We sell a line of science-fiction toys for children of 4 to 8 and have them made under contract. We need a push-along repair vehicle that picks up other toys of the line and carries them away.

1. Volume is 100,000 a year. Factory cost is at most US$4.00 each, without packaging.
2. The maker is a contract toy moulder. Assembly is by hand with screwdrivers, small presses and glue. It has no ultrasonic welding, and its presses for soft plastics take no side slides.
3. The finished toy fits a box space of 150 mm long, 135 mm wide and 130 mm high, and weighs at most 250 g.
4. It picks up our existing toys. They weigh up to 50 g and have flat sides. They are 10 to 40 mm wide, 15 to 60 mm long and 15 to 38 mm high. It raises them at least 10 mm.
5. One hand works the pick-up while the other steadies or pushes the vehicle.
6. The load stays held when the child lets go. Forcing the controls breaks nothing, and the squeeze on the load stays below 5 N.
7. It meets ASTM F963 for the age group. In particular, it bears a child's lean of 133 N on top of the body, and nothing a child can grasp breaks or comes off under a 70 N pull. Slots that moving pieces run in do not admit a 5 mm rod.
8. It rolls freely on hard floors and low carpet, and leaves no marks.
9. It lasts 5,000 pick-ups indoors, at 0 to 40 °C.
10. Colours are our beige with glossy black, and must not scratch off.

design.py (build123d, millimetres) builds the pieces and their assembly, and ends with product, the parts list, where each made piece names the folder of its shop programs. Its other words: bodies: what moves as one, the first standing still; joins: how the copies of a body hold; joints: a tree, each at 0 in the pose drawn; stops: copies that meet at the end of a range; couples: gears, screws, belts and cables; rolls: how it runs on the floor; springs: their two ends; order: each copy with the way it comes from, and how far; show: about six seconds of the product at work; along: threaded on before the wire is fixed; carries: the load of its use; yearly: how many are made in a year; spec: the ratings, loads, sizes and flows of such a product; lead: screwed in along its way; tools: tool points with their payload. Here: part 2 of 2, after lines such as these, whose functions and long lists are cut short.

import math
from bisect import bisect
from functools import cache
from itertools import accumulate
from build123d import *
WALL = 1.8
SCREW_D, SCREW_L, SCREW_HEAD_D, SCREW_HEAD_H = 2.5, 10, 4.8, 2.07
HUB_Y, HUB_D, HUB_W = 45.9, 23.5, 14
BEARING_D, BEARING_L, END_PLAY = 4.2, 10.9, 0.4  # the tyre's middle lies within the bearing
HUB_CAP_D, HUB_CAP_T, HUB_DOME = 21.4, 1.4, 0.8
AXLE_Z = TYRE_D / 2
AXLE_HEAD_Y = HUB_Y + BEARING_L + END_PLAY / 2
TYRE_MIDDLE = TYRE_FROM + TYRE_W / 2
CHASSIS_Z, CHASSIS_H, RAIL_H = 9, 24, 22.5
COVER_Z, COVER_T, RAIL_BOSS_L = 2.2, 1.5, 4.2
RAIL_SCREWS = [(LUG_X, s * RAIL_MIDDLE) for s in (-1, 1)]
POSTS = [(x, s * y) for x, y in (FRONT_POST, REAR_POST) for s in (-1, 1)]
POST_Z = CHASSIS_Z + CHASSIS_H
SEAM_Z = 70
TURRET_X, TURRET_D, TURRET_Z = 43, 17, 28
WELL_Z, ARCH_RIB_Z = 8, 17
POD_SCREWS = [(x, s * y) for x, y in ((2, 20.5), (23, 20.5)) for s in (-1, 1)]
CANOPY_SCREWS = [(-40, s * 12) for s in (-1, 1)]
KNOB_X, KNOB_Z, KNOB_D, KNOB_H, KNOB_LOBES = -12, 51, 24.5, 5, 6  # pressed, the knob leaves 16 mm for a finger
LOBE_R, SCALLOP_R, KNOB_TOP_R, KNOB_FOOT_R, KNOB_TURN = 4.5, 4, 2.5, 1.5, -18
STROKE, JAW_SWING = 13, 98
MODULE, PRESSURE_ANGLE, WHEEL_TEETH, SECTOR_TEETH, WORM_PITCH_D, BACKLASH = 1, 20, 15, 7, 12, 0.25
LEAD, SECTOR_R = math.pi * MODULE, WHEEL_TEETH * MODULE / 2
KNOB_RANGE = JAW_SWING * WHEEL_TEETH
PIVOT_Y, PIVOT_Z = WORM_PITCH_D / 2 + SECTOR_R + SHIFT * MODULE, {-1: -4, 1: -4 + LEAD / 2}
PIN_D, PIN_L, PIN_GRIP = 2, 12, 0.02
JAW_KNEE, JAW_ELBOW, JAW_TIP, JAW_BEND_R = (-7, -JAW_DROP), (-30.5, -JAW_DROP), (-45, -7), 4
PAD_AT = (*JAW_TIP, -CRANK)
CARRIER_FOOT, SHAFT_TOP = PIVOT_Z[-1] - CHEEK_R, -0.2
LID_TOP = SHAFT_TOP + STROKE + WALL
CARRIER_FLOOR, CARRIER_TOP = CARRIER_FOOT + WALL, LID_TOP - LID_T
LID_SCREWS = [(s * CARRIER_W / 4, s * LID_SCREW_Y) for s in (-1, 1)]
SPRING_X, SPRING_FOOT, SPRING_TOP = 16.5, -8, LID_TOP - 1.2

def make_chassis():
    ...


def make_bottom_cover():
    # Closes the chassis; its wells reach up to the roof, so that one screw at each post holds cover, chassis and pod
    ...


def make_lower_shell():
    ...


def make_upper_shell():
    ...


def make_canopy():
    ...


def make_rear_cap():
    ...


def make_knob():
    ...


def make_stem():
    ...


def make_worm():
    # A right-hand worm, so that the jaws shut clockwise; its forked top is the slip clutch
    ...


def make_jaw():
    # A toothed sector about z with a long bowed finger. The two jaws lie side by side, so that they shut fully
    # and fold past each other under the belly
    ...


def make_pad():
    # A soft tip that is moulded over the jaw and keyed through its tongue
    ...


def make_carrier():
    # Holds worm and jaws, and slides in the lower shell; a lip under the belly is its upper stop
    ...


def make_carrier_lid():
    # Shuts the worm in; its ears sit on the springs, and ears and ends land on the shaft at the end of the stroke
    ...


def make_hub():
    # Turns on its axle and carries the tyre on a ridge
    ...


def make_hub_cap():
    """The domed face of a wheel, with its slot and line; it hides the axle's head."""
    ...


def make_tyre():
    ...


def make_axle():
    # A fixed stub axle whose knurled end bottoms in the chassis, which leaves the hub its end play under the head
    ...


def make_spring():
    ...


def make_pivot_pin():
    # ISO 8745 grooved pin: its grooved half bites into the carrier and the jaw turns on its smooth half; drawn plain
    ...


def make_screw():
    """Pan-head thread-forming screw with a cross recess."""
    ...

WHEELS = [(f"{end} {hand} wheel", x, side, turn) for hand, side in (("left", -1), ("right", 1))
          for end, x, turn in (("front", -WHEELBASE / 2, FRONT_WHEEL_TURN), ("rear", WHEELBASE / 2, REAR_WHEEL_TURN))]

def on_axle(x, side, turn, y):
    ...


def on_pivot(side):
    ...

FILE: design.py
if __name__ == "__main__":
    hub, hub_cap, tyre, axle = make_hub(), make_hub_cap(), make_tyre(), make_axle()
    jaw, pad, pin, spring, screw = make_jaw(), make_pad(), make_pivot_pin(), make_spring(), make_screw()
    HEAD_DOWN = (180, 0, 0)
    assembly = Compound(children=[
        Location((0, 0, CHASSIS_Z)) * make_chassis(),  # Chassis-1
        Location((0, 0, CHASSIS_Z + COVER_Z)) * make_bottom_cover(),  # Bottom cover-1
        Location((0, 0, SEAM_Z)) * make_lower_shell(),  # Lower shell-1
        Location((0, 0, SEAM_Z)) * make_upper_shell(),  # Upper shell-1
        Location((0, 0, SEAM_Z)) * make_canopy(),  # Canopy-1
        Location((TURRET_X, 0, SEAM_Z + TURRET_Z)) * make_rear_cap(),  # Rear cap-1
        Location((KNOB_X, 0, SEAM_Z), (0, 0, KNOB_TURN)) * make_stem(),  # Stem-1
        Location((KNOB_X, 0, SEAM_Z + KNOB_Z), (0, 0, KNOB_TURN)) * make_knob(),  # Knob-1
        Location((KNOB_X, 0, SEAM_Z), (0, 0, KNOB_TURN)) * make_worm(),  # Worm-1
        Location((KNOB_X, 0, SEAM_Z)) * make_carrier(),  # Carrier-1
        Location((KNOB_X, 0, SEAM_Z + CARRIER_TOP)) * make_carrier_lid(),  # Carrier lid-1
        *[Location((KNOB_X + s * SPRING_X, 0, SEAM_Z + SPRING_FOOT)) * spring for s in (-1, 1)],  # Spring
        *[on_pivot(s) * jaw for s in (-1, 1)],  # Jaw
        *[on_pivot(s) * pad for s in (-1, 1)],  # Pad
        *[Location((KNOB_X - PIN_L / 2, s * PIVOT_Y, SEAM_Z + PIVOT_Z[s]), (0, 90, 0)) * pin for s in (-1, 1)],  # Pivot pin
        *[on_axle(x, side, turn, HUB_Y) * hub for _, x, side, turn in WHEELS],  # Hub
        *[on_axle(x, side, turn, HUB_Y + HUB_W - HUB_CAP_T) * hub_cap for _, x, side, turn in WHEELS],  # Hub cap
        *[on_axle(x, side, turn, HUB_Y + TYRE_MIDDLE) * tyre for _, x, side, turn in WHEELS],  # Tyre
        *[Location((x, side * AXLE_HEAD_Y, AXLE_Z), (90 * side, 0, 0)) * axle for _, x, side, _ in WHEELS],  # Axle
        *[Location((KNOB_X + x, y, SEAM_Z + LID_TOP)) * screw for x, y in LID_SCREWS],  # Screw
        *[Location((x, y, SEAM_Z + WELL_Z - WALL), HEAD_DOWN) * screw for x, y in POD_SCREWS + CANOPY_SCREWS],  # Screw
        *[Location((x, y, POST_Z - 2 * WALL), HEAD_DOWN) * screw for x, y in POSTS],  # Screw
        *[Location((x, y, CHASSIS_Z + COVER_Z), HEAD_DOWN) * screw for x, y in RAIL_SCREWS],  # Screw
    ])


def copies(piece, first, last):
    return [f"{piece}-{k}" for k in range(first, last + 1)]


def moulded(name, material="ABS", finish="#c4b59a plastic"):
    return {name: {"folder": name.lower().replace(" ", "_"), "material": material, "finish": finish}}


# The toy is pushed by hand and has no electric parts
ABOVE, BELOW = [0, 0, 1], [0, 0, -1]
PAYLOAD_KG = 0.05
PULL_TEST = 70  # newtons that each part a child can grasp must bear
LEAN_TEST = 133  # newtons of a child who leans on the hump, as in ASTM F963
CLUTCH_NM = 0.065
JAWS = (("left jaw", -1), ("right jaw", 1))
GRIP_N, JAW_REACH = 1.5, math.hypot(*JAW_TIP)  # on each pad; at a friction of 0.7 the pair holds four times the payload
KNOB_AT_GRIP = 85 * WHEEL_TEETH  # the pads stand 28 mm apart

product = {
    "name": "Toy repair vehicle",
    "yearly": 100000,
    "pieces": {
        **moulded("Chassis"), **moulded("Bottom cover"), **moulded("Lower shell"), **moulded("Upper shell"), **moulded("Rear cap"),
        **moulded("Stem"), **moulded("Knob"), **moulded("Carrier"), **moulded("Carrier lid"), **moulded("Hub"), **moulded("Hub cap"),
        **moulded("Canopy", finish="#101014 glossy plastic"),
        **moulded("Worm", "acetal (POM)", "white plastic"),
        **moulded("Jaw", "PA6"),
        **moulded("Pad", "TPE", "#222326 rubber"),
        **moulded("Tyre", "TPE", "#222326 rubber"),
        "Axle": {"folder": "axle", "material": "cold-heading steel C10C", "finish": "zinc steel"},
        "Spring": {"folder": "spring", "material": "spring steel", "finish": "steel"},
        "Pivot pin": {"bought": f"grooved pin ISO 8745 {PIN_D}x{PIN_L}", "material": "steel", "finish": "steel"},
        "Screw": {"bought": f"TAPPING {SCREW_D}x{SCREW_L}"},
    },
    "bodies": {
        "frame": ["Chassis-1"],
        **{name: [f"Hub-{k}", f"Tyre-{k}", f"Hub cap-{k}"] for k, (name, *_) in enumerate(WHEELS, 1)},
        # The springs only lie between carrier and frame
        "carrier": ["Carrier-1", "Carrier lid-1", *copies("Pivot pin", 1, 2), *copies("Screw", 1, 2), *copies("Spring", 1, 2)],
        "plunger": ["Stem-1", "Knob-1", "Worm-1"],
        **{name: [f"Jaw-{k}", f"Pad-{k}"] for k, (name, _) in enumerate(JAWS, 1)},
    },
    "joins": [
        ["Knob-1", "Stem-1", "glue"],
        ["Stem-1", "Worm-1", "snap"],
        ["Rear cap-1", "Upper shell-1", "glue"],
        *[[f"Pad-{k}", f"Jaw-{k}", "overmould"] for k in (1, 2)],
        *[[pin, "Carrier-1", "press"] for pin in copies("Pivot pin", 1, 2)],
        *[[f"Hub cap-{k}", f"Hub-{k}", "glue"] for k in range(1, 5)],
        *[[axle, "Chassis-1", "press"] for axle in copies("Axle", 1, 4)],
        *[[f"Tyre-{k}", f"Hub-{k}", "press"] for k in range(1, 5)],
    ],
    "joints": [
        *[{"name": name, "type": "hinge", "on": "frame", "moves": name, "at": [x, side * (HUB_Y + BEARING_L / 2), AXLE_Z], "axis": [0, 1, 0]}
          for name, x, side, _ in WHEELS],
        {"name": "lift", "type": "slide", "on": "frame", "moves": "carrier", "at": [KNOB_X, 0, SEAM_Z + SHAFT_TOP], "axis": BELOW, "range": [0, STROKE]},
        {"name": "knob", "type": "hinge", "on": "carrier", "moves": "plunger", "at": [KNOB_X, 0, SEAM_Z + CARRIER_TOP], "axis": ABOVE, "range": [0, KNOB_RANGE]},
        *[{"name": name, "type": "hinge", "on": "carrier", "moves": name, "at": list(on_pivot(side).position), "axis": [side, 0, 0],
           "range": [0, JAW_SWING]} for name, side in JAWS],
    ],
    "stops": [
        {"joint": "lift", "at": 0, "between": ["Carrier-1", "Lower shell-1"]},
        {"joint": "lift", "at": STROKE, "between": ["Carrier lid-1", "Lower shell-1"]},
        *[{"joint": "knob", "at": end, "between": ["Jaw-2", "Carrier-1"]} for end in (0, KNOB_RANGE)],
    ],
    "couples": [{"follows": name, "drive": "knob", "ratio": 1 / WHEEL_TEETH, "between": [f"Jaw-{k}", "Worm-1"]} for k, (name, _) in enumerate(JAWS, 1)],
    "springs": [{"copy": f"Spring-{k}", "from": ["frame", [KNOB_X + s * SPRING_X, 0, SEAM_Z + SPRING_FOOT]],
                 "to": ["carrier", [KNOB_X + s * SPRING_X, 0, SEAM_Z + SPRING_TOP]]} for k, s in enumerate((-1, 1), 1)],
    "rolls": {"along": [-1, 0, 0], "wheels": [[name, f"Tyre-{k}"] for k, (name, *_) in enumerate(WHEELS, 1)]},
    "order": [
        # The grab stands in a nest and the pod is built on it from above. Once the lid is on, lip and springs keep it in the lower shell
        {"put": ["Carrier-1"]},
        # A jaw comes from its mould with the pad on it
        *[step for k, (name, side) in enumerate(JAWS, 1) for step in (
            {"group": name, "steps": [{"put": [f"Jaw-{k}"]}, {"put": [f"Pad-{k}"], "from": [0, -side, 0], "travel": 10}]},
            {"put": [f"@{name}"], "from": BELOW, "travel": 25},
            {"put": [f"Pivot pin-{k}"], "from": [side, 0, 0], "travel": 20})],
        {"put": ["Worm-1"], "from": ABOVE, "travel": 30, "lead": LEAD, "at": [KNOB_X, 0, SEAM_Z]},
        {"put": ["Lower shell-1"], "from": ABOVE, "travel": 80},
        {"put": copies("Spring", 1, 2), "from": ABOVE, "travel": 35},
        {"put": ["Carrier lid-1"], "from": ABOVE, "travel": 25},
        {"put": copies("Screw", 1, 2), "from": ABOVE, "travel": 25},
        {"put": ["Stem-1"], "from": ABOVE, "travel": 25},
        {"put": ["Canopy-1"], "from": ABOVE, "travel": 50},
        {"put": ["Upper shell-1"], "from": ABOVE, "travel": 60},
        {"put": ["Knob-1", "Rear cap-1"], "from": ABOVE, "travel": 20},
        # The pod is turned over once, and all else goes in from below
        {"put": copies("Screw", 3, 8), "from": BELOW, "travel": 30},
        {"group": "undercarriage", "steps": [
            {"put": ["Chassis-1"]},
            # Each axle is pressed in by its head, through its hub; the anvil bears on the flat end of the boss in the bay, or on the opposite axle
            *[step for k, (name, _, side, _) in enumerate(WHEELS, 1) for step in (
                {"group": name, "steps": [{"put": [f"Hub-{k}"]}, *[{"put": [f"{piece}-{k}"], "from": [0, side, 0], "travel": 30} for piece in ("Tyre", "Axle")]]},
                {"put": [f"@{name}"], "from": [0, side, 0], "travel": 20},
                {"put": [f"Hub cap-{k}"], "from": [0, side, 0], "travel": 10})],
            {"put": ["Bottom cover-1"], "from": BELOW, "travel": 30},
            {"put": copies("Screw", 13, 14), "from": BELOW, "travel": 25}]},
        {"put": ["@undercarriage"], "from": BELOW, "travel": 20},
        {"put": copies("Screw", 9, 12), "from": BELOW, "travel": 35},
    ],
    "show": [
        {"move": {"knob": KNOB_RANGE}, "seconds": 1.5},
        {"move": {"roll": 100}, "seconds": 1},
        {"move": {"lift": STROKE}, "seconds": 0.5},
        {"move": {"knob": KNOB_AT_GRIP}, "seconds": 0.5},
        {"move": {"lift": 0}, "seconds": 0.5},
        {"move": {"roll": 0}, "seconds": 1},
        {"move": {"lift": STROKE}, "seconds": 0.4},
        {"move": {"knob": KNOB_RANGE}, "seconds": 0.4},
        {"move": {"lift": 0}, "seconds": 0.4},
        {"move": {"knob": 0}, "seconds": 1.3},
    ],
    "carries": [{"on": copies("Pad", 1, 2), "newtons": round(9.81 * PAYLOAD_KG, 1)}],
    "tools": [{"on": "Pad-1", "at": list((on_pivot(-1) * Pos(PAD_AT)).position), "payload_kg": PAYLOAD_KG}],
    "spec": {
        "grams": 220,
        "work": [{"drive": "lift", "by": "finger", "out": "lift", "travel": STROKE},
                 *[{"drive": "knob", "by": "finger", "out": name, "travel": JAW_SWING, "newtons": round(GRIP_N * JAW_REACH)} for name, _ in JAWS]],
        "loads": [{"joint": "lift", "newtons": PULL_TEST},
                  {"joint": "knob", "newton_metres": CLUTCH_NM},
                  {"on": "Upper shell-1", "newtons": LEAN_TEST, "way": BELOW, "at": [TURRET_X, 0, SEAM_Z + TURRET_Z]},
                  *[{"on": copy, "newtons": PULL_TEST, "way": way}
                    for copy, way in (("Knob-1", BELOW), ("Knob-1", ABOVE), ("Canopy-1", ABOVE), ("Hub-1", [0, -1, 0]))]],
    },
}
